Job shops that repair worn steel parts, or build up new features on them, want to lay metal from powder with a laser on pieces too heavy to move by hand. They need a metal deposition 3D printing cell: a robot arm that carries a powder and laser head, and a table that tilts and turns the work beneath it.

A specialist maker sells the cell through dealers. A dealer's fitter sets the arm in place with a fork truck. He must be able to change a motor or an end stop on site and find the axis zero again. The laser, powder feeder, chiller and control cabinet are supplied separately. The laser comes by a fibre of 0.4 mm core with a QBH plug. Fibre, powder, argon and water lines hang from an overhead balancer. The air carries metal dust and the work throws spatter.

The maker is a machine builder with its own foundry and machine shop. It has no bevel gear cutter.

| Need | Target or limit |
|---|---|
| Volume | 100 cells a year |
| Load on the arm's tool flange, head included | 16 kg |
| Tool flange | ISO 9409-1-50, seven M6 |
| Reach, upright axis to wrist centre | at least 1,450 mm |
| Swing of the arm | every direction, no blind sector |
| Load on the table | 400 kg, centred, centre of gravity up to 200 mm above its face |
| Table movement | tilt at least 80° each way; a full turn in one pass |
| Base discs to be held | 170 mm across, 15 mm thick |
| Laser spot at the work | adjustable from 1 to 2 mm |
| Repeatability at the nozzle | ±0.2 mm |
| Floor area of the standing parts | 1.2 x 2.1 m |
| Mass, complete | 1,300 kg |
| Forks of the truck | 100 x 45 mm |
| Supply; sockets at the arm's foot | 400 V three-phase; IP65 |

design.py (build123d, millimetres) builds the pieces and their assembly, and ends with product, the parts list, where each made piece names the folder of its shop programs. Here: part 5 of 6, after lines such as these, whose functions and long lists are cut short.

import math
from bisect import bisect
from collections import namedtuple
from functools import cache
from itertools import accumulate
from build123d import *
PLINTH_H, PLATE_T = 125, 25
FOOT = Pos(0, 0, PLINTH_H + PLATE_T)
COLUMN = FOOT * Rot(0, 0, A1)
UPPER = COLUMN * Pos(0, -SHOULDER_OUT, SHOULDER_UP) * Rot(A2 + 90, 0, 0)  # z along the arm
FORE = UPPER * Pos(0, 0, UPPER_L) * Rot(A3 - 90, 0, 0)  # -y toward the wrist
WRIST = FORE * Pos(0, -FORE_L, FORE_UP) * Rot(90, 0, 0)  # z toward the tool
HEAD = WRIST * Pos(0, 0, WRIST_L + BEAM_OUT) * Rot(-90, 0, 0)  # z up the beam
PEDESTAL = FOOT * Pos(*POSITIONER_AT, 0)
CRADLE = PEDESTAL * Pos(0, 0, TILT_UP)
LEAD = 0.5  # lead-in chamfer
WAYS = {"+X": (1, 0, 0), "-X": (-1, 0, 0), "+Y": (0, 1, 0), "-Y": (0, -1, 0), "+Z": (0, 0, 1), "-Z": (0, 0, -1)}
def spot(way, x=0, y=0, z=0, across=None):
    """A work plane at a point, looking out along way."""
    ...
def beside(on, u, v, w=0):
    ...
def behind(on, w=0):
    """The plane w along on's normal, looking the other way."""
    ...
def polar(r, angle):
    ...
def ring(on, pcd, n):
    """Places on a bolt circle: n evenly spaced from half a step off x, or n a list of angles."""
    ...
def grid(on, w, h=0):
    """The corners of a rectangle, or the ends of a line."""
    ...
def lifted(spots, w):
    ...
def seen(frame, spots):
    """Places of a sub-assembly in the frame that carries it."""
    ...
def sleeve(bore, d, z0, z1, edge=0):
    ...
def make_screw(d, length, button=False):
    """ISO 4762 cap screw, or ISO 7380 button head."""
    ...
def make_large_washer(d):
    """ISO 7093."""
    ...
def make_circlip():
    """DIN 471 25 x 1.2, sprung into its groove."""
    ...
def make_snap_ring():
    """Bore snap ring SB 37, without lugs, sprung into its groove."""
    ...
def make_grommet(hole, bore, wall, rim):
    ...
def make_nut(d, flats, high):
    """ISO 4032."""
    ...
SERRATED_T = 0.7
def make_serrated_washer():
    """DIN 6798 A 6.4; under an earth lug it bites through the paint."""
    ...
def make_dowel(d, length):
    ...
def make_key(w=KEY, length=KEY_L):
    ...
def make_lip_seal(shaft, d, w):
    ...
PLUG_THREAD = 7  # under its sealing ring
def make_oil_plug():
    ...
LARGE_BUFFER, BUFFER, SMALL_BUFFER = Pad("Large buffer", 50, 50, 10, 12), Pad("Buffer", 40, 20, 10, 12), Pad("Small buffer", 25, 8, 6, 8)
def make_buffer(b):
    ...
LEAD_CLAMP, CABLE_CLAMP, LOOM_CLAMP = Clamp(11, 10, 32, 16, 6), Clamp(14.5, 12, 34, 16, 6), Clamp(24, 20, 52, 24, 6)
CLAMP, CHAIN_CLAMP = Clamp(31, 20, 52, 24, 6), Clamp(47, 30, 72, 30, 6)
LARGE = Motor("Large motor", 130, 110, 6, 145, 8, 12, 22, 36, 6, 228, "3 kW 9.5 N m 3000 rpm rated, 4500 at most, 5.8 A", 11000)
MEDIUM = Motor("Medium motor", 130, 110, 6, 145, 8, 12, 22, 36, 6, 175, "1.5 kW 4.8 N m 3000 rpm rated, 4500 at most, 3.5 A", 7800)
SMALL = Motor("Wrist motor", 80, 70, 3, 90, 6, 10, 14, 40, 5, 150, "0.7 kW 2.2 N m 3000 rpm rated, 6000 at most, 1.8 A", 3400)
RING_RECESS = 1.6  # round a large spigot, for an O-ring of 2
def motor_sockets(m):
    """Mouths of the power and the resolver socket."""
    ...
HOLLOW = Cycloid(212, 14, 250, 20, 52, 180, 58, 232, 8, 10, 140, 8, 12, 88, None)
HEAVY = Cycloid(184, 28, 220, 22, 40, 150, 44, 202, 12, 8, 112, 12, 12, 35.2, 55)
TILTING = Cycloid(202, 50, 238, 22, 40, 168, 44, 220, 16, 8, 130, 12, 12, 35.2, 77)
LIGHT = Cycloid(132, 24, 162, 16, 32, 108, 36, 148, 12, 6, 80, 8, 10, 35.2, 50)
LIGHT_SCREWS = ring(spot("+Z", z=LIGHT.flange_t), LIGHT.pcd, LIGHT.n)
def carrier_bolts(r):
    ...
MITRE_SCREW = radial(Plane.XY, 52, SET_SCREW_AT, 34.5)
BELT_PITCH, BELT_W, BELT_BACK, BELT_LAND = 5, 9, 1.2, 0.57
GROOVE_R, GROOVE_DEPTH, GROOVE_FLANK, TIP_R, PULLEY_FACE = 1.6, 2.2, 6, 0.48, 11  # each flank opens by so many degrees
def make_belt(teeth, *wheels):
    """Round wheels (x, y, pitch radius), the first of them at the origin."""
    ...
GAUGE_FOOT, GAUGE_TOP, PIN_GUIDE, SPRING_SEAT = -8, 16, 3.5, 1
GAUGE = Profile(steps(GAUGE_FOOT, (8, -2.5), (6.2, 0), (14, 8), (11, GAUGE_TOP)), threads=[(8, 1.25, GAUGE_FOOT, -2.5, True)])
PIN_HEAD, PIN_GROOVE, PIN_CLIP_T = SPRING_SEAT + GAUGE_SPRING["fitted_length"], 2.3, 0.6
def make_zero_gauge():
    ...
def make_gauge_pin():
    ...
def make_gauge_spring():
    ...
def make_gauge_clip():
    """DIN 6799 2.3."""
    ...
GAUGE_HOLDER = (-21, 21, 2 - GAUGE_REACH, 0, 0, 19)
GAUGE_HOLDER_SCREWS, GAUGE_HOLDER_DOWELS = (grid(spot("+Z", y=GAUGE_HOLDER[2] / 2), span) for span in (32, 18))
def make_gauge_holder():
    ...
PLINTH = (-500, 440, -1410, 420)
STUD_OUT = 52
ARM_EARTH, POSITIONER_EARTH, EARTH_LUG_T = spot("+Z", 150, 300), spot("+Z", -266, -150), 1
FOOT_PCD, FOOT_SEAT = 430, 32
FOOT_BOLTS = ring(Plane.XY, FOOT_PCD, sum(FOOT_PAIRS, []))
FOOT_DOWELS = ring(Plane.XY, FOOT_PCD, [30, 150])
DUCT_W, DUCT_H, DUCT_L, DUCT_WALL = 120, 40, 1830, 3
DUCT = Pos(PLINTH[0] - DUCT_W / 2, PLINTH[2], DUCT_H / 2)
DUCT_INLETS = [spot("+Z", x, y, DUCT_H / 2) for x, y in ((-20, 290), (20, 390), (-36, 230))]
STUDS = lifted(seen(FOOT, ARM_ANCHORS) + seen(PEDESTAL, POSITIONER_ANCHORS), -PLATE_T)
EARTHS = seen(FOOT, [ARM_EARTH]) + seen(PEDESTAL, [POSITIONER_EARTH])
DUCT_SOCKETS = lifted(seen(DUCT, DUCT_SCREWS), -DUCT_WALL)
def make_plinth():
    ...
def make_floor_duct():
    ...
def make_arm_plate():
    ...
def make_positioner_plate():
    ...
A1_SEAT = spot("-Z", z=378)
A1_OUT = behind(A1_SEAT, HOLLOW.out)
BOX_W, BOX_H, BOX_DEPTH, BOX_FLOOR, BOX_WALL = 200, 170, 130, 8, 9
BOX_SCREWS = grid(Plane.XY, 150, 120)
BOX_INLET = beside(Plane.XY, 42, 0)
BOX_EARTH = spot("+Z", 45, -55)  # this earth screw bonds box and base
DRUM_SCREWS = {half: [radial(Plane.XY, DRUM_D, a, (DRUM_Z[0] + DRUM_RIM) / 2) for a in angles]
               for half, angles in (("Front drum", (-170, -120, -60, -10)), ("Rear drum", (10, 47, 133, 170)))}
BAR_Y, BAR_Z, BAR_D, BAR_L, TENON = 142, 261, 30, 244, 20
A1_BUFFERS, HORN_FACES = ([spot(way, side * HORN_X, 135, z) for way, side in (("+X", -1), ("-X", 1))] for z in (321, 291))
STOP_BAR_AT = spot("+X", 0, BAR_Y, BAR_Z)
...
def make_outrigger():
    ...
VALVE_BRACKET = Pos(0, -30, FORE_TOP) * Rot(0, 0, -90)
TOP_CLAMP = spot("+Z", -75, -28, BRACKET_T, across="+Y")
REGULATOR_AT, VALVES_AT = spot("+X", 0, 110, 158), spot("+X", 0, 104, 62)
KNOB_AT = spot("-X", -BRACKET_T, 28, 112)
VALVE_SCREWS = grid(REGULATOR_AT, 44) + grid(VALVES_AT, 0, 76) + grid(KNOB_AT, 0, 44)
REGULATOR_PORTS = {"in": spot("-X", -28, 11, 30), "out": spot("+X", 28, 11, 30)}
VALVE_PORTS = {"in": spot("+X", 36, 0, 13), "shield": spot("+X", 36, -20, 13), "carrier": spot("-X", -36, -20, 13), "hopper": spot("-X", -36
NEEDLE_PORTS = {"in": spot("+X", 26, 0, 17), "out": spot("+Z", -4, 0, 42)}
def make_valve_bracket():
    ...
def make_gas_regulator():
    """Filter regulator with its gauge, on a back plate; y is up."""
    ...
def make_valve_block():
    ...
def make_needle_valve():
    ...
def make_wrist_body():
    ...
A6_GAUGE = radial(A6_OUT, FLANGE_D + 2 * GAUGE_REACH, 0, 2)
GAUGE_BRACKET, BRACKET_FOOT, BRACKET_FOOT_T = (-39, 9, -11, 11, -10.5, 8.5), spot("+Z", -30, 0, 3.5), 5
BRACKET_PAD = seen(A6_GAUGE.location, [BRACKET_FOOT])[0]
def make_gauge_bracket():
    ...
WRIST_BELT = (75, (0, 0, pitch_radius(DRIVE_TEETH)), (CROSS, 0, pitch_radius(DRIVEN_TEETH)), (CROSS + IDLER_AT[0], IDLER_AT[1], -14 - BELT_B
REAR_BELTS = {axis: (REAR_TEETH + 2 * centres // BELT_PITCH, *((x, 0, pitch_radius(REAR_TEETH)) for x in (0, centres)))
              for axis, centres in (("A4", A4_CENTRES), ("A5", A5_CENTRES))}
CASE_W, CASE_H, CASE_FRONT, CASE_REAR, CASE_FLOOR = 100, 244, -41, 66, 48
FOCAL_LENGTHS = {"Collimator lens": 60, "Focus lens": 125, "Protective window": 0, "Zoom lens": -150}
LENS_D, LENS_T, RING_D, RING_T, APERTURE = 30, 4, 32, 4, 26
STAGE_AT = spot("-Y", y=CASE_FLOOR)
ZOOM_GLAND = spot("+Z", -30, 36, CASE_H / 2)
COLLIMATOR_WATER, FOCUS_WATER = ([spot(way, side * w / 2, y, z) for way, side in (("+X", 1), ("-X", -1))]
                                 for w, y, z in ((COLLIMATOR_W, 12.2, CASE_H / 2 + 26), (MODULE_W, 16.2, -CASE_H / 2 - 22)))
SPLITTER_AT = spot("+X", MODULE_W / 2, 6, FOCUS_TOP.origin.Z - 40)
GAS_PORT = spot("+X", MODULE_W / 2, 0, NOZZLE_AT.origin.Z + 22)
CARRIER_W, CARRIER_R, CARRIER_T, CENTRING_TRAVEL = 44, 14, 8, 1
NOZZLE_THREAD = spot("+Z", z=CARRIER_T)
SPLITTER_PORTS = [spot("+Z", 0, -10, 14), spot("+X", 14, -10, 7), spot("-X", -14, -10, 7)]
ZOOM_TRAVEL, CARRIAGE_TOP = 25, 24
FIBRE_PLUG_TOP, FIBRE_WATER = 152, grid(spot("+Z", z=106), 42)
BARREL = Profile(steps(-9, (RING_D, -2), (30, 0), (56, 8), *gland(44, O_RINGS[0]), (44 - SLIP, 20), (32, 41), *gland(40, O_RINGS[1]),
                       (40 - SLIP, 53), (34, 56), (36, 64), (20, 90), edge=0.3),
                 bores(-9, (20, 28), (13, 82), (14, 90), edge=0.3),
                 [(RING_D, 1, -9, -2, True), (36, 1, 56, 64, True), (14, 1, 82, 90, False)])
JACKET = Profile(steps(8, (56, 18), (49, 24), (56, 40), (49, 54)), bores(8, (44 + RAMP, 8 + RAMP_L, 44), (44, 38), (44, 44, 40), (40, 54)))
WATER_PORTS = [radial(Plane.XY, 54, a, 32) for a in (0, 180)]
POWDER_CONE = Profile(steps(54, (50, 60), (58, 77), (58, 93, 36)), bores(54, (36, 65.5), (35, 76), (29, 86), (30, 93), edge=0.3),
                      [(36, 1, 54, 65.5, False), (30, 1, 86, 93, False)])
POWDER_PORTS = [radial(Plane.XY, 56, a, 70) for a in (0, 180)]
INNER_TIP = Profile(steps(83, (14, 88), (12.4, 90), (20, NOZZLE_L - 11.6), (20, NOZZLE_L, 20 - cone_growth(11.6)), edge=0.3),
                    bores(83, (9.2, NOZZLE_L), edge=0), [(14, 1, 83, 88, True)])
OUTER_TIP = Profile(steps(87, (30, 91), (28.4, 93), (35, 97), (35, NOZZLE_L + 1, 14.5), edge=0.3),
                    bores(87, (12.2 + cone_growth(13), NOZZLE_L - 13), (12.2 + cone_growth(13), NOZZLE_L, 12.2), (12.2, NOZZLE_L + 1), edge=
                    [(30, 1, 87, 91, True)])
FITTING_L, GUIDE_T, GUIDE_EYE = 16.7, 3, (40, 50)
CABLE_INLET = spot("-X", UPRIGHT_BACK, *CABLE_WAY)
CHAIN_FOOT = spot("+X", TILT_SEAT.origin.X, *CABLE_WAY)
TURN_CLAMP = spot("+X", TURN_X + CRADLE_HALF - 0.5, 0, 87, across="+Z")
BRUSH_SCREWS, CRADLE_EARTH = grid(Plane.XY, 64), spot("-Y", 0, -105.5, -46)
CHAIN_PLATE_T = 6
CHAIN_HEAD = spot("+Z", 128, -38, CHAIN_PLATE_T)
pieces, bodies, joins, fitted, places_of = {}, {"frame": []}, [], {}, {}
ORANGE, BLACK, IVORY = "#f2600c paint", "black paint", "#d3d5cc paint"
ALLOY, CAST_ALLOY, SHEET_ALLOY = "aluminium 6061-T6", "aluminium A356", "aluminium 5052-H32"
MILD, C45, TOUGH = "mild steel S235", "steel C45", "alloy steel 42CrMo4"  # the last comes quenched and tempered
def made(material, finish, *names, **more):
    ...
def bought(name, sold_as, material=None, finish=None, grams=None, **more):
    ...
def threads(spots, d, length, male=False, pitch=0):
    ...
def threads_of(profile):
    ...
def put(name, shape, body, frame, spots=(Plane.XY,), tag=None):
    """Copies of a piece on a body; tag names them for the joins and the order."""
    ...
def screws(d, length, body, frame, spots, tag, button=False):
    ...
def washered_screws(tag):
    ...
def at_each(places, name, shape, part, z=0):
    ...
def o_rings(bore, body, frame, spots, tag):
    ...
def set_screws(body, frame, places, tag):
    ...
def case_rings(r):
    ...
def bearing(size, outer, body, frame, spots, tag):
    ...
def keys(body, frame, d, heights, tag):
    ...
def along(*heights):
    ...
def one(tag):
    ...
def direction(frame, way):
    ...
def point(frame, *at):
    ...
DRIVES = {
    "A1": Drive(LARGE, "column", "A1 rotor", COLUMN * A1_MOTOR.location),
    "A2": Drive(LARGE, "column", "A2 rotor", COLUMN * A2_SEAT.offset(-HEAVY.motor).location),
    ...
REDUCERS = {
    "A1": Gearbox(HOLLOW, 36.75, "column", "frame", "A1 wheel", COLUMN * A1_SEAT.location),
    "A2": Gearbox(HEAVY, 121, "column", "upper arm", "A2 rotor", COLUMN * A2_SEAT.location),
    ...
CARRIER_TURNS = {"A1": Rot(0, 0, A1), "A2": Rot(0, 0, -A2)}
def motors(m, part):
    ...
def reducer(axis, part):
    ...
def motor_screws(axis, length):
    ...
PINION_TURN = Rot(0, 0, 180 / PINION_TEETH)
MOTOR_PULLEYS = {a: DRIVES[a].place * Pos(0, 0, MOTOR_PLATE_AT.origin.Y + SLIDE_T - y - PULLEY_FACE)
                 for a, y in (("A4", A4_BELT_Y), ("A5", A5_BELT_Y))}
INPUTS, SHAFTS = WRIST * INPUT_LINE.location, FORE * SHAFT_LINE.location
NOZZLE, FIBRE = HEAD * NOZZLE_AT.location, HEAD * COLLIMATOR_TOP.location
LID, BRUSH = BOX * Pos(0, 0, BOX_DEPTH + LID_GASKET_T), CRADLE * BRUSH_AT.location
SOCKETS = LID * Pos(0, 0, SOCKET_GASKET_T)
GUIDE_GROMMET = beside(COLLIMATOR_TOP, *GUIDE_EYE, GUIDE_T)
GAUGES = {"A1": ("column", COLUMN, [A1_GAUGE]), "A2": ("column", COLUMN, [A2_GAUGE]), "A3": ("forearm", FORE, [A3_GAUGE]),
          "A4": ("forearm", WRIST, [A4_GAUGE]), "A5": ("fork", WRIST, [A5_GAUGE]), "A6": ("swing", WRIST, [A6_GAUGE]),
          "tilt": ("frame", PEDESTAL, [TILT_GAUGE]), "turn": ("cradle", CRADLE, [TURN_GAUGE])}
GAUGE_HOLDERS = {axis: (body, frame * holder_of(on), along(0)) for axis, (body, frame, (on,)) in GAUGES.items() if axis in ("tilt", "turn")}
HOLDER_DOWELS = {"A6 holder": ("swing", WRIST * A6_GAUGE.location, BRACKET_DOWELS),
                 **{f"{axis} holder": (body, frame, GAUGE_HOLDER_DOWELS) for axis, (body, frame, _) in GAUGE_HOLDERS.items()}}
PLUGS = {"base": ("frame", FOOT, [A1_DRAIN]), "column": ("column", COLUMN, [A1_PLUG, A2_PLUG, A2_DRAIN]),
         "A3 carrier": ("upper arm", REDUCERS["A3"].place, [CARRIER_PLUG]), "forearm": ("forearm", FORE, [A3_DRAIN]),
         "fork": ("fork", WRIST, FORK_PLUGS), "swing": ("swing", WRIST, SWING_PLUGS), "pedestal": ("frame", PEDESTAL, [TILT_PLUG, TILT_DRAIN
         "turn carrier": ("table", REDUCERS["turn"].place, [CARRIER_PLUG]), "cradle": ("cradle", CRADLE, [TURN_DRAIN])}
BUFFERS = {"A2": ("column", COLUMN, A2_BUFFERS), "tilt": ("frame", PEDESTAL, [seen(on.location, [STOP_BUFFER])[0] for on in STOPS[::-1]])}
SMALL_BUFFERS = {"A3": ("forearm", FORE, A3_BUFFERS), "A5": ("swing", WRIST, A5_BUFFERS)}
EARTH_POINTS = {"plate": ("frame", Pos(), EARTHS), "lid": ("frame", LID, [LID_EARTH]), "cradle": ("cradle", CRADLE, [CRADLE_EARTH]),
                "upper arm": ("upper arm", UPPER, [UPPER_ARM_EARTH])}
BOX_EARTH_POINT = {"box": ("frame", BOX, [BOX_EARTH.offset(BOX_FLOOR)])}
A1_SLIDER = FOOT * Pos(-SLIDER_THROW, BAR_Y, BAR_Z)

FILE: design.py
CLAMPS = {
    "floor clamp": (LOOM_CLAMP, "frame", FOOT * LOOP_FLOOR_AT.location * FLOOR_CLAMP.location),
    "axis clamp": (CLAMP, "column", COLUMN * AXIS_CLAMP.location),
    "strut clamp": (CLAMP, "column", COLUMN * FORKS[1] * STRUT * STRUT_CLAMP.location),
    "lower arm clamp": (CLAMP, "upper arm", UPPER * ARM_CLAMPS[0].location),
    "upper arm clamp": (CLAMP, "upper arm", UPPER * ARM_CLAMPS[1].location),
    "outer clamp": (CLAMP, "forearm", FORE * OUTRIGGER * OUTRIGGER_CLAMPS[0].location),
    "inner clamp": (CLAMP, "forearm", FORE * OUTRIGGER * OUTRIGGER_CLAMPS[1].location),
    "top clamp": (CLAMP, "forearm", FORE * VALVE_BRACKET * TOP_CLAMP.location),
    "chain head": (CHAIN_CLAMP, "cradle", BRUSH * CHAIN_HEAD.location),
    "turn clamp": (CABLE_CLAMP, "cradle", CRADLE * TURN_CLAMP.location),
    "A3 clamp": (LEAD_CLAMP, "forearm", FORE * MOTOR_PLATE_AT.location * A3_CLAMP.location),
}
FITTINGS = {"water fittings": seen(NOZZLE, WATER_PORTS), "powder fittings": seen(NOZZLE, POWDER_PORTS), "gas fitting": seen(HEAD, [GAS_PORT]),
            "splitter fittings": seen(HEAD * SPLITTER_AT.location, SPLITTER_PORTS),
            "collimator fittings": seen(HEAD, COLLIMATOR_WATER), "focus fittings": seen(HEAD, FOCUS_WATER)}

made(MILD, ORANGE, "Arm plate", "Positioner plate")
made("aluminium 6063-T6", "aluminium", "Floor duct")
made(CAST_ALLOY, ORANGE, "Base", "Column", "Upper arm", "Forearm", "Wrist fork", "Swing housing", "Belt cover")
made(CAST_ALLOY, BLACK, "Connector box")
made(MILD, BLACK, "Front drum", "Box lid", "Fork foot", "Fork strut", "Fork pocket", "Fork boss", "Outrigger", "Table band")
made("FR4", "green", "Resolver board")
made(TOUGH, "bright steel", "A1 pinion", "A1 wheel", "A3 shaft", "A4 input shaft", "A5 input shaft", "A6 input shaft",
     "A5 cross shaft", "A6 cross shaft", "Tool flange")
made(C45, "bright steel", "Cable tube", "A4 drive tube", "A5 drive tube", "A6 drive tube", "Trunnion", "A4 hub", "A5 cartridge", "A6 cartridge")
made(C45, "blackened steel", "Motor pulley", "A4 pulley", "A5 pulley", "Drive pulley", "Driven pulley", "Pulley spacer", "A6 coupling",
     "Idler bush", "Tilt stop")
made(C45, "nickel", "Table hub")  # a bright track for the earth brush
made("stainless steel 303", "stainless steel", "Zero gauge", threads=threads_of(GAUGE))
made(ALLOY, ORANGE, "Elbow cover", "Motor plate", "A6 lantern", "Wrist body")
made(SHEET_ALLOY, "aluminium", "Valve bracket", "Optics cover", "Hatch", "Hose guide")
made(ALLOY, "aluminium", "Head adapter", "Optics housing", "Collimator block", "Focus block", "Powder splitter", "Zoom lens holder",
     "Build plate", "A3 seal plate")
made(ALLOY, "aluminium", "Window block")
for piece, shape in (("Nozzle barrel", BARREL), ("Water jacket", JACKET), ("Powder cone", POWDER_CONE)):
    made("brass C360", "brass", piece, threads=threads_of(shape))
for piece, shape in (("Inner tip", INNER_TIP), ("Outer tip", OUTER_TIP)):
    made("copper", "copper", piece, threads=threads_of(shape))
made("cast iron", IVORY, "Pedestal")
made("cast iron", ORANGE, "Cradle")
made(MILD, ORANGE, "Chain plate")
made(MILD, "nickel", "Face plate")
made(TOUGH, "nickel", "Strap clamp")
made("stainless steel 304", "stainless steel", "Substrate")  # the substrate is the work; the first comes with the cell
made(MILD, "blackened steel", "Motor slide", "Seam strap")
made(MILD, BLACK, "Rear drum", "Service cover")
made(TOUGH, "blackened steel", "Stop pin", "Stop slider", "Stop bar")
made(C45, "blackened steel", "Notch post")
made("acetal (POM)", "white plastic", "Loop floor")
made("stainless steel 303", "stainless steel", "Gauge pin")
made("stainless steel 304", "stainless steel", "Gauge spring")
made(ALLOY, "aluminium", "Gauge holder", "Gauge bar", "Gauge bracket", "Window drawer", "Centring frame")
made("stainless steel 304", "stainless steel", "Nozzle carrier", threads=threads([NOZZLE_THREAD], RING_D, CARRIER_T, pitch=1))
made(SHEET_ALLOY, ORANGE, "Inspection cover")
made("rubber EPDM", "black rubber", "Cover gasket", "Lid gasket")

bought("Plinth", "precast concrete machine plinth with cast-in M16 studs", "concrete", "#46567c paint", 500000,
       threads=threads(lifted(STUDS, STUD_OUT), 16, STUD_OUT, male=True) + threads(DUCT_SOCKETS, 6, 20))
bought("Anchor nut", "ISO4032 M16", finish="blackened steel")
bought("Earth stud", "ISO4762 M6x12", finish="zinc steel")
bought("Earth nut", "ISO4032 M6", finish="zinc steel")
bought("Serrated washer", "serrated lock washer DIN 6798 A for M6", "spring steel", "zinc steel")
bought("Gauge clip", "DIN6799 2.3")
bought("Set screw M4x10", "ISO4026 M4x10", finish="blackened steel")
bought("Dowel 3x10", "ISO2338 3x10")
bought("Dowel 4x28", "ISO2338 4x28")
bought("Shim", "shim ring DIN 988, bore 10, outside 16, 0.5 thick", "steel", "bright steel")
bought("Window seal", "spring-energised PTFE face seal, bore 25, outside 30", "PTFE", "white plastic")
bought("Anchor washer", "ISO7089 M16", finish="blackened steel")
bought("Set screw M4x5", "ISO4026 M4x5", finish="blackened steel")
bought("Dowel 12x28", "ISO2338 12x28")
bought("Dowel 6x16", "ISO2338 6x16")
bought("Key 3x3x8", "parallel key DIN 6885 A 3 x 3 x 8", "steel C45", "bright steel")
bought("Key 6x6x20", "parallel key DIN 6885 A 6 x 6 x 20", "steel C45", "bright steel")
bought("Large washer M4", "large or penny washer ISO7093 M4, 12 x 1, zinc steel", "steel", "zinc steel")
bought("Large washer M5", "large or penny washer ISO7093 M5, 15 x 1, zinc steel", "steel", "zinc steel")
bought("Circlip", "shaft circlip DIN 471 25 x 1.2, groove 23.9 x 1.3", "spring steel", "blackened steel", flexible=True)
bought("Snap ring", "bore snap ring (circlip without lugs) Seeger SB 37, 2.3 x 1.5, groove 38.2 x 1.6", "spring steel", "blackened steel", flexible=True)
bought("Lip seal 12", "rotary shaft seal 12 x 16 x 3, type G, nbr", "rubber NBR", "black rubber")
bought("Lip seal 15", "rotary shaft seal 15 x 24 x 7, type A, nbr", "rubber NBR", "black rubber")
bought("Lip seal 22", "rotary shaft seal 22 x 35 x 7, type A, nbr", "rubber NBR", "black rubber")
bought("Lip seal 35", "rotary shaft seal 35 x 52 x 7, type A, nbr", "rubber NBR", "black rubber")
bought("Lip seal 60", "rotary shaft seal 60 x 80 x 8, type A, nbr", "rubber NBR", "black rubber")
bought("Lip seal 100", "rotary shaft seal 100 x 120 x 8, type A, nbr", "rubber NBR", "black rubber")
bought("Oil plug", "screw plug DIN 908 M10x1 with captive sealing ring", "steel", "zinc steel", threads=threads([Plane.XY], 10, PLUG_THREAD, male=True, pitch=1))
bought("Slider bush", "plain composite bush ISO 3547, 30 x 34 x 25, steel lined with bronze and PTFE", "steel", "bronze")
for pad in (LARGE_BUFFER, BUFFER, SMALL_BUFFER):
    bought(pad.name, f"stop buffer {pad.d} x {pad.high} with M{pad.stud} stud, polyurethane 92 Shore A", "polyurethane rubber", "black rubber",
           threads=threads([Plane.XY], pad.stud, pad.stud_l, male=True))
bought("Motor socket", "heavy-duty connector size 16 B, 40 poles 16 A 500 V, bulkhead housing IP65", "aluminium", "grey paint", 260)
bought("Data socket", "M23 flange socket, 6 poles, IP65", "brass", "nickel", 60)
bought("Motor socket gasket", "flange gasket of a size 16 B bulkhead housing", "rubber NBR", "black rubber")
bought("Data socket gasket", "flange gasket of an M23 flange housing", "rubber NBR", "black rubber")
bought("Chain end", "flanged end fitting for conduit of 47", "PA6", "black plastic")
bought("Cable grip", "split cable grommet 44 x 23, gel-filled to seal between the cores", "rubber EPDM", "black rubber")
bought("Standoff", "male-female hexagon standoff M3 x 8 + 6", "brass", "nickel",
       threads=threads([Plane.XY], 3, 6, male=True) + threads(along(STANDOFF), 3, 6))
bought("Bush 12x14x10", "sintered bronze bush 12 x 14 x 10, oil filled", "sintered bronze", "bronze")
for piece, teeth in (("A4 belt", REAR_BELTS["A4"][0]), ("A5 belt", REAR_BELTS["A5"][0]), ("Wrist belt", WRIST_BELT[0])):
    bought(piece, f"timing belt round-tooth 5 mm, 9 wide, endless, {teeth * BELT_PITCH} long, {teeth} teeth", "rubber", "black rubber", flexible=True)
# The shop has no bevel gear cutter, so the mitres are bought as lapped pairs
for piece, teeth, hole in (("Large mitre pinion", 28, 20), ("Large mitre wheel", 28, 10), ("Small mitre pinion", 16, 10), ("Small mitre wheel", 16, 10)):
    bought(piece, f"hardened mitre {piece.split()[-1]}, module 2, {teeth} teeth, bore {hole} with keyway", "alloy steel", "bright steel")
pieces["Large mitre pinion"]["threads"] = threads([MITRE_SCREW], 4, 16)
bought("Gas regulator", "filter regulator G1/8 with gauge, 10 bar", "aluminium", IVORY, 260)
bought("Valve block", "manifold with three hand valves G1/8, 10 bar", "aluminium", IVORY, 380)
bought("Needle valve", "needle valve G1/8 with hand wheel", "brass", "black plastic", 210)
bought("Zoom slide", "motorised slide, 50 travel, lead screw, stepper 24 V 0.6 A", "aluminium", "blackened steel", 170)
bought("Zoom carriage", pieces["Zoom slide"]["bought"], "steel", "bright steel", 70, threads=threads(grid(spot("+Z", z=CARRIAGE_TOP), 42), 4, 11))
for piece, focal in FOCAL_LENGTHS.items():
    bought(piece, f"fused silica {f'lens 30, f {focal}' if focal else 'window 30 x 4'}, coated for 1070 nm", "glass", "clear")
bought("Lens ring", "lens retaining ring M32x1", "aluminium", "black paint", threads=threads(along(RING_T), RING_D, RING_T, male=True, pitch=1))
QBH = "QBH laser fibre plug with its receiver"
bought("Fibre receiver", QBH, "stainless steel", "stainless steel", 190, threads=threads([Plane.XY], RING_D, 9, male=True, pitch=1))
bought("Fibre lock ring", QBH, "aluminium", BLACK, 70)
bought("Fibre plug", QBH, "stainless steel", "chrome", 260)
bought("Fibre boot", QBH, "PA6", "black plastic", 10)
bought("Brush holder", "earthing brush for rotary tables, 400 A", "phenolic laminate", "black plastic", 40)
bought("Earth brush", pieces["Brush holder"]["bought"], "copper", "copper", 700)
bought("Cable gland", "brass cable gland M8, cable 3.5 to 5", "brass", "nickel", threads=threads([Plane.XY], 8, 6, male=True))
GROMMETS = {"Hose grommet": (16, 11, GUIDE_T, 19), "Duct grommet": (32, 26, DUCT_WALL, 37), "Pedestal grommet": (44, 36, 15, 49)}
for piece, (hole, inside, wall, _) in GROMMETS.items():
    bought(piece, f"rubber grommet for a {hole} mm hole, {hole} x {inside}, {wall} mm panel", "rubber", "black rubber", flexible=True)
bought("Hose fitting", "push-in pneumatic fitting M5, 4 mm tube, straight, 10 bar", "brass", "nickel", threads=threads([Plane.XY], 5, 4, male=True))

# ================================================================ wiring and hoses
# The cabinet, with the mains switch, fuses and drives, is left out: its cables end at the base's two sockets and in the floor duct.
#   3 x 400 V from one servo drive for each motor: A1, A2 and tilt 5.8 A (17 A peak), A3 and turn 3.5 A (11 A), A4 to A6 1.8 A (6 A);
#     the arm's through the motor socket and the arm harness, the table's through the duct. Each motor has its own earth wire.
#   24 V, 0.6 A to each brake from its drive's brake output, in 600 V wire beside the phases. The cabinet's stop button and door switch
#     cut the drives' torque and these outputs, so that the spring brakes close.
#   24 V, 0.4 A through the data socket to the resolver board, which makes 5 V and 3.3 V, excites and reads the arm's six resolvers,
#     and answers on RS-485. The table's two resolvers go straight to the cabinet.
#   24 V, 0.6 A a phase from the laser's stepper driver to the zoom slide. It comes down to the head from a balancer overhead,
#     with the fibre and the hoses for powder and water; nothing passes through the wrist.
# Argon goes through the regulator to three valves: for the feeder's carrier gas, for its hopper and, through the needle valve, for the
# head's shield. A hose laid across the wrist would be pinched, so that one goes up to the balancer and comes down with the others.
# Balancer, laser, chiller, bottle and feeder belong to the room; the lines to them end open
POWER_WIRES = {LARGE: ("1 mm2", 5.8), MEDIUM: ("0.75 mm2", 3.5), SMALL: ("0.5 mm2", 1.8)}
POWER_CORES = {"U": "black", "V": "brown", "W": "grey", "PE": "green-yellow", "BRAKE_P": "red", "BRAKE_N": "blue"}
SIGNAL_COLOURS = ("white", "brown", "green", "yellow", "grey", "pink", "black")  # the last is the screen's drain wire
RESOLVER_CABLE = {"kind": "3x2x0.14 screened twisted pair robot cable", "d": 4.5}
A1_LOOP = [(LOOP_R, 260, 40), (LOOP_R, 320, 50), (95, 20, 85), (60, 85, 155)]  # radius, angle, height


def end(tag, by, frame, on, **more):
    place = frame * on.location
    return {"on": tag if tag in places_of else one(tag), "by": by, "at": point(place, 0, 0, 0), "out": direction(place, "+Z"),
            "row": direction(place, "+X"), **more}


def open_end(frame, on, body="frame"):
    place = frame * on.location
    return {"by": "open", "at": point(place, 0, 0, 0), "out": direction(place, "+Z"), "body": body, "fitted_in_place": True}


def hold(frame, on, tag=None):
    place = frame * on.location
    return {**({"by": one(tag)} if tag else {}), "at": point(place, 0, 0, 0), "along": direction(place, "+Z")}


def clamp_holds(*tags):
    return {tag: hold(CLAMPS[tag][2], spot("+Y", z=CLAMPS[tag][0].high), tag) for tag in tags}


def motor_ends(*axes):
    return {f"{a} {kind}": end(f"{a} motor housing", plug, DRIVES[a].place, mouth,
                               keyed="coded inserts, and a lead that reaches one motor only")
            for a in axes for kind, plug, mouth in zip(("power", "resolver"), ("M17 6", "M17 7") if DRIVES[a].motor is SMALL else ("M23 6", "M23 12"),
                                                       motor_sockets(DRIVES[a].motor))}


def power_cores(axis):
    """Net, pin, colour and amps."""
    amps = POWER_WIRES[DRIVES[axis].motor][1]
    return [(net if net == "PE" else f"{axis}_{net}", pin, colour, {4: 0, 5: 0.6, 6: 0.6}.get(pin, amps))
            for pin, (net, colour) in enumerate(POWER_CORES.items(), 1)]


def signal_cores(nets, first=0, amps=0.05):
    return [[net, str(first + pin), str(pin), colour, amps] for pin, (net, colour) in enumerate(zip(nets, SIGNAL_COLOURS), 1)]


def run(start, length, finish, cover=None, frame=Pos(), *points):
    via = [start, length, *(p if isinstance(p, list) else point(frame, *p) for p in points), finish]
    return {"via": via, "cover": cover} if cover else via


def arm_harness():
    axes = [a for plug in RESOLVER_PLUGS.values() for a in plug]
    conduit, loom = "conduit 23", "sleeve"
    contacts = {str(6 * row + k + 1): point(SOCKETS * MOTOR_SOCKET.location, 5 * k - 12.5, 6 * row - 15, -14)
                for row, k in (divmod(n, 6) for n in range(37))}
    return {
        "name": "Arm", "after": "@connector box",
        "ends": {"power": end("Motor socket", "solder", SOCKETS, behind(MOTOR_SOCKET, -14), pins=contacts, amps=16, mm2=2.5),
                 **{ref: {"board": one("Resolver board"), "ref": ref, "fitted_in_place": True, "keyed": "marker sleeves"} for ref in RESOLVER_PLUGS},
                 "stud": lug("upper arm", UPPER, UPPER_ARM_EARTH, "-Z"), **motor_ends(*axes)},
        "holds": {"grip": hold(BOX, BOX_INLET.offset(BOX_FLOOR / 2), "Cable grip"),
                  **clamp_holds(*[tag for tag, (_, body, _) in CLAMPS.items() if body != "cradle"]),
                  "wrist motors": hold(FORE, spot("+Y", -28, 204, 216))},
        "runs": [
            run("power", 150, "grip"), run("J1", 195, "grip", None, BOX, (-10, 26, 92)), run("J2", 195, "grip", None, BOX, (-10, -26, 92)),
            run("grip", 295, "floor clamp", loom, FOOT, (-62, 100, 95)),
            # A1: the sleeved bundle lies in a loose turn on the loop floor, which winds and unwinds, and then rises along the axis
            run("floor clamp", 880, "axis clamp", loom, FOOT, *((*polar(r, a), z) for r, a, z in A1_LOOP), (0, 0, 290), (0, 0, 420)),
            run("axis clamp", 230, "A1 power", loom, COLUMN, (20, -50, 570), (70, -50, 590)),
            run("axis clamp", 255, "A1 resolver", None, COLUMN, (15, -45, 590), (65, -50, 622)),
            run("axis clamp", 420, "A2 power", loom, COLUMN, (50, -50, 660), (150, -90, 750)),
            run("axis clamp", 450, "A2 resolver", None, COLUMN, (60, -40, 665), (185, -85, 750)),
            run("axis clamp", 465, "strut clamp", conduit, COLUMN, (-70, 10, 600), (-210, 40, 570)),
            # A2 and A3: wide bows of highly flexible polyurethane conduit, which swing out sideways as the joint straightens
            run("strut clamp", 880, "lower arm clamp", conduit, COLUMN, (-280, -280, 510), (-310, -440, 620), (-305, -275, 770)),
            run("lower arm clamp", 258, "upper arm clamp", conduit, UPPER, (-286, -20, 380)), run("lower arm clamp", 125, "stud"),
            run("upper arm clamp", 950, "outer clamp", conduit, FORE, (-295, 30, -245), (-315, 170, -175), (-325, 180, -25), (-310, 70, 70)),
            run("outer clamp", 100, "inner clamp", conduit),
            run("inner clamp", 437, "top clamp", conduit, FORE, (-75, -235, 115), (-40, -145, 205)),
            run("top clamp", 160, "wrist motors", conduit),
            run("wrist motors", 300, "A3 clamp", loom, FORE, (10, 255, 210), (58, 215, 185), (61, 165, 130)),
            *[run(start, length, finish, loom if "power" in finish else None, FORE, *way) for start, length, finish, *way in (
                ("A3 clamp", 185, "A3 power", (80, 170, 10), (118, 198, -4)), ("A3 clamp", 235, "A3 resolver", (85, 175, 0), (145, 210, -12)),
                ("wrist motors", 275, "A4 power", (-20, 390, 185)), ("wrist motors", 285, "A4 resolver", (10, 395, 185)),
                ("wrist motors", 330, "A5 power", (60, 395, 175)), ("wrist motors", 360, "A5 resolver", (80, 405, 180)),
                ("wrist motors", 410, "A6 power", (-30, 445, 130)), ("wrist motors", 430, "A6 resolver", (30, 390, 200), (30, 450, 110)))],
        ],
        "wires": [[net, f"power.{6 * row + pin}", f"{a} power.{pin}",
                   f"{POWER_WIRES[DRIVES[a].motor][0] if pin < 5 else '0.5 mm2'} flex 600 V {colour}", amps]
                  for row, a in enumerate(axes) for net, pin, colour, amps in power_cores(a)]
                 + [["PE", "power.37", "stud", "1 mm2 flex 600 V green-yellow", 0]],
        "cables": [{**RESOLVER_CABLE, "from": ref, "to": f"{a} resolver", "cores": signal_cores(resolver_nets(a), 7 * k)}
                   for ref, plug in RESOLVER_PLUGS.items() for k, a in enumerate(plug)],
    }


def data_harness():
    return {"name": "Data", "after": "@connector box",
            "ends": {"J3": {"board": one("Resolver board"), "ref": "J3"}, "socket": end("Data socket", "solder", SOCKETS, behind(DATA_SOCKET, -10), pitch=3)},
            "runs": [run("J3", 170, "socket", "twisted", BOX, (-72, 20, 80), (-68, -40, 75))],
            "wires": [[net, f"J3.{pin}", f"socket.{pin}", f"AWG24 {colour}", 0.4] for pin, (net, colour) in enumerate(DATA_CORES.items(), 1)]}


def through_duct(inlet):
    return [point(DUCT * inlet.location, 0, *p) for p in ((300, -29), (56, -29), (23, -22), (0, -1.5), (-14, 28))]


def cabinet_end(inlet):
    return open_end(DUCT, spot("-Y", inlet.origin.X, DUCT_L + 20, -9))


def lug(tag, frame, on, way, k=0):
    """A ring lug on the serrated washer of an earth point; its wire leaves along way."""
    return end(fitted[f"{tag} earth screw"][k], "ring M6", frame, Plane(on.offset(SERRATED_T).origin, on.z_dir, WAYS[way]))


def earth_harnesses():
    wires = [["PE", "cabinet", "stud", "6 mm2 flex green-yellow", 0]]
    way = run("cabinet", 2030, "stud", None, PEDESTAL, *through_duct(DUCT_INLETS[2]), (-530, -160, -5))
    return [{"name": "Arm earth", "ends": {"cabinet": open_end(FOOT, spot("-Y", ARM_EARTH.origin.X, PLINTH[3] + 20, -18)),
                                           "stud": lug("plate", Pos(), EARTHS[0], "+Y")},
             "runs": [run("cabinet", 145, "stud")], "wires": wires},
            {"name": "Table earth", "ends": {"cabinet": cabinet_end(DUCT_INLETS[2]), "stud": lug("plate", Pos(), EARTHS[1], "-X", 1)},
             "runs": [{"via": way, "in": one("Floor duct")}], "wires": wires},
            # From the two earth terminals of the motor socket's frame to the lid, and to box and base
            {"name": "Lid bond", "after": one("Earth nut"),
             "ends": {"socket": end("Motor socket", "solder", SOCKETS, behind(beside(MOTOR_SOCKET, 0, 34), -14)), "stud": lug("lid", LID, LID_EARTH, "+X")},
             "runs": [run("socket", 105, "stud", None, LID, (25, 45, -35))], "wires": [["PE", "socket", "stud", "1.5 mm2 flex green-yellow", 0]]},
            {"name": "Box bond", "after": one("box earth screw"),
             "ends": {"socket": end("Motor socket", "solder", SOCKETS, behind(beside(MOTOR_SOCKET, 0, -34), -14)),
                      "stud": lug("box", BOX, BOX_EARTH.offset(BOX_FLOOR), "-X")},
             "runs": [run("socket", 190, "stud", None, BOX, (50, -58, 75), (5, -60, 40))], "wires": [["PE", "socket", "stud", "1.5 mm2 flex green-yellow", 0]]}]

def table_harness(axis, inlet, holds, way, *runs):
    """From the duct's far end, out through an inlet and along way: a length, points, and the first hold."""
    size, (length, *points, first) = POWER_WIRES[DRIVES[axis].motor][0].split()[0], way
    return {"name": axis.capitalize(), "holds": holds,
            "ends": {"cabinet": cabinet_end(inlet), **motor_ends(axis)},
            "runs": [{"via": run("cabinet", length, first, None, PEDESTAL, *through_duct(inlet), *points), "in": one("Floor duct")}, *runs],
            "cables": [{"kind": f"6x{size} screened robot cable", "d": 9, "from": "cabinet", "to": f"{axis} power",
                        "cores": [[net, str(pin), str(pin), colour, amps] for net, pin, colour, amps in power_cores(axis)]},
                       {**RESOLVER_CABLE, "from": "cabinet", "to": f"{axis} resolver",
                        "cores": signal_cores([f"{axis}_{net}" for net in ("R1", "R2", "S2", "S4", "S1", "S3", "SCREEN")], 6)}]}


def table_harnesses():
    tilt = table_harness("tilt", DUCT_INLETS[0], {"fork": hold(PEDESTAL, spot("+Z", -372, -95, 190))},
                         (1975, (-525, -115, 10), (-415, -110, 70), "fork"), run("fork", 168, "tilt power"), run("fork", 168, "tilt resolver"))
    turn = table_harness("turn", DUCT_INLETS[1],
                         {**clamp_holds("chain head", "turn clamp"), "chain foot": hold(PEDESTAL, CHAIN_FOOT.offset(16), "Chain end"),
                          "fork": hold(PEDESTAL, CABLE_INLET.offset(65))},
                         (1885, (-490, -15, 10), (-410, -45, 60), (-372, -50, 170), "fork"), run("fork", 194, "chain foot"),
                         run("chain foot", 680, "chain head", "conduit 35", PEDESTAL, (30, -110, 160), (170, -160, 230)),
                         run("chain head", 226, "turn clamp", None, CRADLE, (195, -115, 126)),
                         run("turn clamp", 395, "turn power", None, CRADLE, (152, 140, 62), (100, 222, 5)),
                         run("turn clamp", 400, "turn resolver", None, CRADLE, (156, 130, 48), (100, 210, -22)),
                         run("source", 490, "fork", None, PEDESTAL, (-410, 60, 10), (-390, -35, 150)), run("chain head", 120, "brush"),
                         run("chain head", 310, "stud", "sleeve", CRADLE, (165, -160, 100), (135, -150, 60), (100, -128, 0)))
    # The brush's return cable, for 400 A at 60 % duty, crosses the tilt axis in the chain and ends on the plinth. The brush stands
    # insulated on its holder, so that none of that current crosses the turn bearing; the cradle has an earth wire of its own
    turn["ends"] |= {"brush": end("Earth brush", "screw", BRUSH, spot("+X", 60, 32, CHAIN_PLATE_T + 5), mm2=70, fitted_in_place=True),
                     "source": open_end(PEDESTAL, spot("-Y", -410, 260, -17)), "stud": lug("cradle", CRADLE, CRADLE_EARTH, "+X")}
    return [tilt, turn | {"wires": [["WORK", "brush", "source", "70 mm2 flex black", 0], ["PE", "cabinet.14", "stud", "6 mm2 flex green-yellow", 0]]}]


def hose(name, colour, start, length, finish, frame, *points):
    return {"name": name, "ends": {"a": start, "b": finish}, "runs": [run("a", length, "b", None, frame, *points)],
            "cables": [{"kind": f"{colour} PU hose 4x2.5", "d": 4, "from": "a", "to": "b"}]}


def head_harnesses():
    fitting = lambda tag, k=0: end(fitted[tag][k], "fitting", Pos(), FITTINGS[tag][k].offset(FITTING_L))
    overhead = lambda x, y: open_end(HEAD, spot("-Z", x, y, 430), "tool")
    ports = lambda tag, on, mouths: {name: end(tag, "fitting", FORE * VALVE_BRACKET * on.location, mouth) for name, mouth in mouths.items()}
    regulator, valves = ports("Gas regulator", REGULATOR_AT, REGULATOR_PORTS), ports("Valve block", VALVES_AT, VALVE_PORTS)
    needle, onward = ports("Needle valve", KNOB_AT, NEEDLE_PORTS), lambda y, z: open_end(FORE, spot("+X", -75, y, z), "forearm")
    lines = {"powder": ("white", fitting("splitter fittings")), "gas": ("blue", fitting("gas fitting")),
             "water in": ("blue", fitting("collimator fittings")), "water out": ("blue", fitting("water fittings", 1))}
    return [
        {"name": "Fibre", "ends": {"plug": end("Fibre boot", "lead", FIBRE, spot("+Z", z=FIBRE_PLUG_TOP)), "laser": overhead(0, 0)},
         "runs": [run("plug", 94, "laser")], "cables": [{"kind": "yellow fibre", "d": 8, "from": "plug", "to": "laser"}]},
        {"name": "Zoom", "after": one("Cable gland"),
         "ends": {"stepper": end("Zoom slide", "JST PH 4", HEAD * STAGE_AT.location, spot("+Y", -9, ZOOM_TRAVEL + 34, 17), fitted_in_place=True),
                  "driver": overhead(-10, 45)},
         "holds": {"gland": hold(HEAD, ZOOM_GLAND.offset(6), "Cable gland")},
         "runs": [run("stepper", 75, "gland"), run("gland", 305, "driver")],
         "cables": [{"kind": "4x0.14 cable", "d": 4.2, "from": "driver", "to": "stepper",
                     "cores": signal_cores(("ZOOM_A", "ZOOM_B", "ZOOM_C", "ZOOM_D"), amps=0.6)}]},
        {"name": "Head hoses", "ends": {"supply": overhead(25, 50), **{name: at for name, (_, at) in lines.items()}},
         "holds": {"clip": hold(HEAD, GUIDE_GROMMET.offset(-GUIDE_T / 2), "Hose grommet"),
                   "tape": {**hold(HEAD, spot("+Z", CASE_W / 2 + 4.5, 52, -105)), "by": "tape", "on": one("Optics housing")}},
         "runs": [run("supply", 247, "clip", "sleeve"), run("clip", 294, "tape", None, HEAD, (56, 51, 120)),
                  run("clip", 422, "powder", None, HEAD, (85, 30, 110), (105, 15, 0), (95, 6, -140)),
                  run("tape", 160, "gas", None, HEAD, (78, 20, -195)), run("clip", 105, "water in", None, HEAD, (55, 45, 150), (66, 22, 146)),
                  run("tape", 300, "water out", None, HEAD, (20, 55, -190), (-60, 40, -235), (-72, 10, -258))],
         "cables": [{"kind": f"{colour} PU hose 4x2.5", "d": 4, "from": "supply", "to": name} for name, (colour, _) in lines.items()]},
        hose("Water to focus block", "blue", fitting("collimator fittings", 1), 345, fitting("focus fittings", 1), HEAD, (-63, 26, 110), (-56, 45, 0), (-66, 26, -108)),
        hose("Water to jacket", "blue", fitting("focus fittings"), 200, fitting("water fittings"), HEAD, (90, 35, -175), (90, 15, -240)),
        *[hose(f"Fibre water {way}", "blue", end("Fibre plug", "fitting", FIBRE, mouth), 141, overhead(mouth.origin.X, 0), HEAD)
          for way, mouth in zip(("in", "out"), FIBRE_WATER)],
        hose("Powder right", "white", fitting("splitter fittings", 2), 200, fitting("powder fittings"), HEAD, (50, -55, -200), (80, -20, -285)),
        hose("Powder left", "white", fitting("splitter fittings", 1), 255, fitting("powder fittings", 1), HEAD, (25, 70, -200), (-50, 50, -270), (-75, 15, -298)),
        hose("Gas supply", "white", regulator["in"], 230, onward(-100, 248), FORE),
        hose("Gas to valves", "grey", regulator["out"], 160, valves["in"], FORE, (178, -52, 308)),
        hose("Gas to needle valve", "blue", valves["shield"], 230, needle["in"], FORE, (185, -25, 262), (150, -7, 300)),
        hose("Shield gas to balancer", "blue", needle["out"], 140, onward(50, 250), FORE),
        hose("Carrier gas", "blue", valves["carrier"], 160, onward(-100, 236), FORE),
        hose("Hopper gas", "blue", valves["hopper"], 160, onward(-100, 242), FORE),
    ]


if __name__ == "__main__":
    assembly = Compound(children=[
        *put("Plinth", make_plinth(), "frame", Pos()),  # Plinth
        *put("Floor duct", make_floor_duct(), "frame", DUCT),  # Floor duct
        *put("Duct grommet", make_grommet(*GROMMETS["Duct grommet"]), "frame", DUCT, DUCT_INLETS),  # Duct grommet
        *washered_screws("duct"),  # Washer screw M6x16
        *put("Arm plate", make_arm_plate(), "frame", FOOT, along(-PLATE_T)),  # Arm plate
        *put("Positioner plate", make_positioner_plate(), "frame", PEDESTAL, along(-PLATE_T)),  # Positioner plate
        *put("Anchor washer", sleeve(17, 30, 0, 3), "frame", Pos(), lifted(STUDS, PLATE_T)),  # Anchor washer
        *put("Anchor nut", make_nut(16, 24, 14.8), "frame", Pos(), lifted(STUDS, PLATE_T + 3)),  # Anchor nut
        *at_each(EARTH_POINTS | BOX_EARTH_POINT, "Serrated washer", make_serrated_washer(), "earth washer"),  # Serrated washer
        *at_each(EARTH_POINTS, "Earth stud", make_screw(6, 12), "earth screw", SERRATED_T + EARTH_LUG_T),  # Earth stud
        *screws(6, 20, "frame", BOX, [BOX_EARTH.offset(BOX_FLOOR + SERRATED_T + EARTH_LUG_T)], "box earth screw"),  # Screw M6x20
        *put("Earth nut", make_nut(6, 10, 5.2), "frame", LID, [behind(LID_EARTH, -LID_T)]),  # Earth nut
        *at_each(GAUGES, "Zero gauge", make_zero_gauge(), "gauge body"),  # Zero gauge
        *at_each(GAUGES, "Gauge spring", make_gauge_spring(), "gauge spring", SPRING_SEAT),  # Gauge spring
        *at_each(GAUGES, "Gauge pin", make_gauge_pin(), "gauge pin"),  # Gauge pin
        *at_each(GAUGES, "Gauge clip", make_gauge_clip(), "gauge clip", GAUGE_FOOT - PIN_CLIP_T),  # Gauge clip
        *at_each(GAUGE_HOLDERS, "Gauge holder", make_gauge_holder(), "holder"),  # Gauge holder
        *[c for a in ("tilt", "turn")
          for c in screws(4, 25, *GAUGE_HOLDERS[a][:2], lifted(GAUGE_HOLDER_SCREWS, GAUGE_HOLDER[5]), f"{a} holder screws")],  # Screw M4x25
        *put("Gauge bracket", make_gauge_bracket(), "swing", WRIST, [A6_GAUGE], "A6 holder"),  # Gauge bracket
        *screws(4, 12, "swing", WRIST, [BRACKET_PAD.offset(BRACKET_FOOT_T)], "A6 holder screws"),  # Screw M4x12
        *at_each(HOLDER_DOWELS, "Dowel 3x10", make_dowel(3, 10), "dowels", -5),  # Dowel 3x10
        *at_each(PLUGS, "Oil plug", make_oil_plug(), "plugs"),  # Oil plug
        *at_each(BUFFERS, "Buffer", make_buffer(BUFFER), "buffers"),  # Buffer
        *at_each(SMALL_BUFFERS, "Small buffer", make_buffer(SMALL_BUFFER), "buffers"),  # Small buffer

        *put("Base", make_base(), "frame", FOOT),  # Base
        *put("Dowel 12x28", make_dowel(12, 28), "frame", FOOT, lifted(FOOT_DOWELS, -14)),  # Dowel 12x28
        *screws(16, 55, "frame", FOOT, lifted(FOOT_BOLTS, FOOT_SEAT), "foot bolts"),  # Screw M16x55
        *put("Lip seal 60", make_lip_seal(60, 80, 8), "frame", FOOT, [behind(A1_OUT, -1)]),  # Lip seal 60
        *put("Large buffer", make_buffer(LARGE_BUFFER), "frame", FOOT, A1_BUFFERS, "A1 buffers"),  # Large buffer
        *put("Stop bar", make_stop_bar(), "frame", FOOT, [STOP_BAR_AT]),  # Stop bar
        *screws(6, 35, "frame", FOOT * STOP_BAR_AT.location, BAR_SCREWS, "stop bar screws", True),  # Button screw M6x35
        *put("Stop slider", make_stop_slider(), "A1 slider", A1_SLIDER),  # Stop slider
        *put("Slider bush", sleeve(BAR_D + 0.08, SLIDER_BUSH_D + 0.06, -SLIDER_BUSH_L, 0, LEAD), "A1 slider", A1_SLIDER, SLEEVE_ENDS),  # Slider bush
        *put("Notch post", make_notch_post(), "frame", FOOT, [POST_FOOT]),  # Notch post
        *put("Loop floor", make_loop_floor(), "frame", FOOT, [LOOP_FLOOR_AT]),  # Loop floor
        *put("Large washer M5", make_large_washer(5), "frame", FOOT * LOOP_FLOOR_AT.location, LOOP_FLOOR_SCREWS, "loop floor washer"),  # Large washer M5
        *screws(5, 20, "frame", FOOT * LOOP_FLOOR_AT.location, lifted(LOOP_FLOOR_SCREWS, 1), "loop floor screw", True),  # Button screw M5x20
        *put("Front drum", make_front_drum(), "frame", FOOT),  # Front drum
        *put("Rear drum", make_rear_drum(), "frame", FOOT),  # Rear drum
        *[c for half, places in DRUM_SCREWS.items() for c in screws(6, 12, "frame", FOOT, places, f"{half} screws", True)],  # Button screw M6x12
        *put("Service cover", make_service_cover(), "frame", FOOT, SERVICE_COVERS),  # Service cover
        *screws(5, 12, "frame", FOOT, lifted(COVER_THREADS, SERVICE_T), "Service cover screws", True),  # Button screw M5x12
        *put("Connector box", make_connector_box(), "frame", BOX),  # Connector box
        *screws(6, 20, "frame", BOX, lifted(BOX_SCREWS, BOX_FLOOR), "box screws"),  # Screw M6x20
        *put("Cable grip", make_cable_grip(), "frame", BOX, [BOX_INLET]),  # Cable grip
        *put("Standoff", make_standoff(), "frame", BOX, BOARD_POSTS),  # Standoff
        *put("Resolver board", make_resolver_board(), "frame", BOX, [BOARD_AT]),  # Resolver board
        *screws(3, 6, "frame", BOX, lifted(BOARD_POSTS, STANDOFF + BOARD_T), "board screws"),  # Screw M3x6
        *put("Lid gasket", make_lid_gasket(), "frame", BOX, [BOX_RIM]),  # Lid gasket
        *put("Box lid", make_box_lid(), "frame", LID),  # Box lid
        *screws(4, 16, "frame", BOX, lifted(LID_SCREWS, LID_GASKET_T + LID_T), "lid screws"),  # Screw M4x16
        *put("Motor socket gasket", make_motor_socket_gasket(), "frame", LID, [MOTOR_SOCKET], "socket gaskets"),  # Motor socket gasket
        *put("Data socket gasket", make_data_socket_gasket(), "frame", LID, [DATA_SOCKET], "socket gaskets"),  # Data socket gasket
        *put("Motor socket", make_motor_socket(), "frame", SOCKETS, [MOTOR_SOCKET]),  # Motor socket
        *put("Data socket", make_data_socket(), "frame", SOCKETS, [DATA_SOCKET]),  # Data socket
        *screws(3, 10, "frame", SOCKETS, lifted(SOCKET_SCREWS, 4), "socket screws"),  # Screw M3x10

        *motors(LARGE, "housing"),  # Large motor housing
        *motors(LARGE, "stator"),  # Large motor stator
        *motors(LARGE, "rotor"),  # Large motor rotor
        *motors(LARGE, "brake"),  # Large motor brake
        *motors(LARGE, "resolver"),  # Large motor resolver
        *motors(MEDIUM, "housing"),  # Medium motor housing
        *motors(MEDIUM, "stator"),  # Medium motor stator
        *motors(MEDIUM, "rotor"),  # Medium motor rotor
        *motors(MEDIUM, "brake"),  # Medium motor brake
        *motors(MEDIUM, "resolver"),  # Medium motor resolver
        *motors(SMALL, "housing"),  # Wrist motor housing
        *motors(SMALL, "stator"),  # Wrist motor stator
        *motors(SMALL, "rotor"),  # Wrist motor rotor
        *motors(SMALL, "brake"),  # Wrist motor brake
        *motors(SMALL, "resolver"),  # Wrist motor resolver
        *[c for axis in REDUCERS for c in motor_screws(axis, 25)],  # Screw M8x25
        *[c for axis in ("A4", "A5") for c in motor_screws(axis, 16)],  # Screw M6x16
        *motor_screws("A6", 65),  # Screw M6x65
        *[c for a in REDUCERS for c in o_rings(LARGE.spigot, DRIVES[a].on, DRIVES[a].place, along(RING_RECESS / 2), f"{a} motor ring")],  # O-ring 110x2
        *case_rings(HOLLOW),  # O-ring 206x3
        *case_rings(HEAVY),  # O-ring 178x3
        *case_rings(TILTING),  # O-ring 196x3
        *case_rings(LIGHT),  # O-ring 126x3

        *reducer("A1", "case"),  # A1 reducer case
        *reducer("A1", "carrier"),  # A1 reducer carrier
        *reducer("A1", "input"),  # A1 reducer input
        *reducer("A1", "main bearing"),  # A1 reducer main bearing
        *reducer("A1", "seal"),  # A1 reducer seal
        *washered_screws("A1 carrier"),  # Washer screw M12x45
        *screws(10, 40, "column", COLUMN, ring(A1_SEAT.offset(HOLLOW.flange_t), HOLLOW.pcd, HOLLOW.n), "A1 case bolts"),  # Screw M10x40
        *put("A1 wheel", make_a1_wheel(), "A1 wheel", COLUMN, [WHEEL_AT]),  # A1 wheel
        *screws(5, 20, "A1 wheel", COLUMN * WHEEL_AT.location, WHEEL_SCREWS, "wheel screws"),  # Screw M5x20
        *put("A1 pinion", make_a1_pinion(), "A1 rotor", DRIVES["A1"].place * PINION_TURN),  # A1 pinion
        *set_screws("A1 rotor", DRIVES["A1"].place * PINION_TURN, {PINION_SCREW: LARGE.shaft}, "A1 set screws"),  # Set screw M4x5
        *put("Column", make_column(), "column", COLUMN),  # Column
        *put("Stop pin", make_stop_pin(), "column", COLUMN, [STOP_PIN_AT]),  # Stop pin
        *screws(6, 90, "column", COLUMN * STOP_PIN_AT.location, [STOP_PIN_SCREW], "stop pin screw"),  # Screw M6x90
        *put("Cable tube", make_cable_tube(), "column", COLUMN),  # Cable tube
        *screws(4, 16, "column", COLUMN, TUBE_SCREWS, "cable tube screws"),  # Screw M4x16
        *put("Fork foot", make_fork_foot(), "column", COLUMN, [f * SIDE.location for f in FORKS]),  # Fork foot
        *put("Fork strut", make_fork_strut(), "column", COLUMN, [f * STRUT for f in FORKS]),  # Fork strut
        *put("Fork pocket", make_fork_pocket(), "column", COLUMN, POCKETS),  # Fork pocket
        *put("Fork boss", make_fork_boss(), "column", COLUMN, FORK_CLAMPS),  # Fork boss
        *screws(12, 35, "column", COLUMN, lifted(FORK_BOLTS, FORK_FOOT_T), "fork bolts"),  # Screw M12x35
        *screws(12, 50, "column", COLUMN, lifted(FORK_CLAMPS, FORK_BOSS_T), "fork clamp screws"),  # Screw M12x50

        *reducer("A2", "case"),  # A2 reducer case
        *reducer("A2", "carrier"),  # A2 reducer carrier
        *reducer("A2", "input"),  # A2 reducer input
        *reducer("A2", "main bearing"),  # A2 reducer main bearing
        *reducer("A2", "seal"),  # A2 reducer seal
        *washered_screws("A2 case"),  # Washer screw M8x70
        *screws(12, 80, "upper arm", REDUCERS["A2"].place * CARRIER_TURNS["A2"], carrier_bolts(HEAVY), "A2 carrier bolts"),  # Screw M12x80
        *put("Upper arm", make_upper_arm(), "upper arm", UPPER),  # Upper arm
        *put("Elbow cover", make_elbow_cover(), "upper arm", UPPER, [ELBOW_COVER]),  # Elbow cover
        *screws(5, 12, "upper arm", UPPER, ring(ELBOW_COVER.offset(COVER_T), COVER_PCD, 4), "elbow cover screws", True),  # Button screw M5x12

        *reducer("A3", "case"),  # A3 reducer case
        *reducer("A3", "carrier"),  # A3 reducer carrier
        *reducer("A3", "input"),  # A3 reducer input
        *reducer("A3", "main bearing"),  # A3 reducer main bearing
        *reducer("A3", "seal"),  # A3 reducer seal
        *screws(6, 30, "forearm", REDUCERS["A3"].place, LIGHT_SCREWS, "A3 case screws"),  # Screw M6x30
        *washered_screws("A3 carrier"),  # Washer screw M10x40
        *put("A3 shaft", make_a3_shaft(), "A3 rotor", DRIVES["A3"].place),  # A3 shaft
        *set_screws("A3 rotor", DRIVES["A3"].place, {PINION_SCREW: LARGE.shaft}, "A3 set screws"),  # Set screw M4x5
        *put("A3 seal plate", make_a3_seal_plate(), "forearm", FORE, [SEAL_PLATE_AT]),  # A3 seal plate
        *put("Lip seal 35", make_lip_seal(35, 52, 7), "forearm", FORE, [SEAL_PLATE_AT.offset(GREASE_ROOM)]),  # Lip seal 35
        *o_rings(SEAL_PLATE_D - 4, "forearm", FORE, [SEAL_PLATE_AT.offset(SEAL_PLATE_RING)], "seal plate ring"),  # O-ring 110x2
        *put("Key 6x6x20", make_key(6, 20), "A3 rotor", DRIVES["A3"].place, [A3_KEY]),  # Key 6x6x20
        *put("Forearm", make_forearm(), "forearm", FORE),  # Forearm
        *put("Outrigger", make_outrigger(), "forearm", FORE * OUTRIGGER),  # Outrigger
        *screws(8, 16, "forearm", FORE * OUTRIGGER, OUTRIGGER_SCREWS, "outrigger screws"),  # Screw M8x16
        *put("Valve bracket", make_valve_bracket(), "forearm", FORE * VALVE_BRACKET),  # Valve bracket
        *screws(6, 16, "forearm", FORE, lifted(TOP_SCREWS, BRACKET_T), "bracket screws", True),  # Button screw M6x16
        *put("Gas regulator", make_gas_regulator(), "forearm", FORE * VALVE_BRACKET, [REGULATOR_AT]),  # Gas regulator
        *put("Valve block", make_valve_block(), "forearm", FORE * VALVE_BRACKET, [VALVES_AT]),  # Valve block
        *put("Needle valve", make_needle_valve(), "forearm", FORE * VALVE_BRACKET, [KNOB_AT]),  # Needle valve
        *screws(4, 10, "forearm", FORE * VALVE_BRACKET, lifted(VALVE_SCREWS, 4), "valve screws"),  # Screw M4x10

        *put("Motor plate", make_motor_plate(), "forearm", FORE, [MOTOR_PLATE_AT]),  # Motor plate
        *screws(6, 20, "forearm", FORE, lifted(CASE_SCREWS, MOTOR_PLATE_T), "motor plate screws"),  # Screw M6x20
        *[c for a in SLIDES for c in put("Motor slide", make_motor_slide(), "forearm", DRIVES[a].place, tag=f"{a} slide")],  # Motor slide
        *[c for a in SLIDES for c in washered_screws(f"{a} slide")],  # Washer screw M6x16
        *put("Inspection cover", make_inspection_cover(), "forearm", FORE, BELT_WINDOWS),  # Inspection cover
        *screws(4, 10, "forearm", FORE, lifted(BELT_WINDOW_SCREWS, INSPECTION_T), "Inspection cover screws", True),  # Button screw M4x10
        *put("A6 lantern", make_a6_lantern(), "forearm", DRIVES["A6"].place),  # A6 lantern
        *put("A6 coupling", make_a6_coupling(), "A6 shaft", DRIVES["A6"].place),  # A6 coupling
        *put("A4 drive tube", make_a4_drive_tube(), "A4 shaft", SHAFTS),  # A4 drive tube
        *put("A5 drive tube", make_a5_drive_tube(), "A5 shaft", SHAFTS),  # A5 drive tube
        *put("A6 drive tube", make_a6_drive_tube(), "A6 shaft", SHAFTS),  # A6 drive tube
        *bearing("6807", True, "forearm", SHAFTS, along(TUBES["A4"].seat_from), "A4 tube"),  # Bearing 6807 outer ring
        *bearing("6807", False, "A4 shaft", SHAFTS, along(TUBES["A4"].seat_from), "A4 tube"),  # Bearing 6807 inner ring
        *bearing("6805", True, "A4 shaft", SHAFTS, along(TUBES["A5"].seat_from), "A5 tube"),  # Bearing 6805 outer ring
        *bearing("6805", False, "A5 shaft", SHAFTS, along(TUBES["A5"].seat_from), "A5 tube"),  # Bearing 6805 inner ring
        *[c for a in ("A4", "A5") for c in keys(f"{a} shaft", SHAFTS, TUBES[a].seat, [TUBES[a].key_at], f"{a} tube key")],  # Key 3x3x8
        *put("A4 pulley", make_a4_pulley(), "A4 shaft", SHAFTS, along(A4_BELT_Y)),  # A4 pulley
        *set_screws("A4 shaft", SHAFTS, {A4_BELT_Y + PULLEY_SCREW: TUBES["A4"].seat}, "A4 pulley screw"),  # Set screw M4x5
        *put("Snap ring", make_snap_ring(), "A4 shaft", SHAFTS, along(A4_BELT_Y + SNAP_AT)),  # Snap ring
        *put("A5 pulley", make_a5_pulley(), "A5 shaft", SHAFTS, along(A5_BELT_Y)),  # A5 pulley
        *put("Circlip", make_circlip(), "A5 shaft", SHAFTS, along(CIRCLIP_AT)),  # Circlip
        *[c for a, frame in MOTOR_PULLEYS.items()
          for c in put("Motor pulley", make_motor_pulley(), f"{a} rotor", frame, tag=f"{a} motor pulley")],  # Motor pulley
        *[c for a, frame in MOTOR_PULLEYS.items()
          for c in set_screws(f"{a} rotor", frame, {PULLEY_SCREW: SMALL.shaft}, f"{a} set screws")],  # Set screw M4x5
        *set_screws("A6 shaft", DRIVES["A6"].place, {COUPLING_SCREW: SMALL.shaft}, "A6 set screws"),  # Set screw M4x5
        *put("Dowel 4x28", make_dowel(4, 28), "A6 shaft", DRIVES["A6"].place, [CROSS_PIN.offset(-29)]),  # Dowel 4x28
        *put("A4 belt", make_belt(*REAR_BELTS["A4"]), "forearm", SHAFTS * Rot(0, 0, -90),
             along(A4_BELT_Y + PULLEY_FACE / 2)),  # A4 belt
        *put("A5 belt", make_belt(*REAR_BELTS["A5"]), "forearm", SHAFTS * Rot(0, 0, -A5_LEAN),
             along(A5_BELT_Y + PULLEY_FACE / 2)),  # A5 belt

        *put("Wrist body", make_wrist_body(), "forearm", WRIST),  # Wrist body
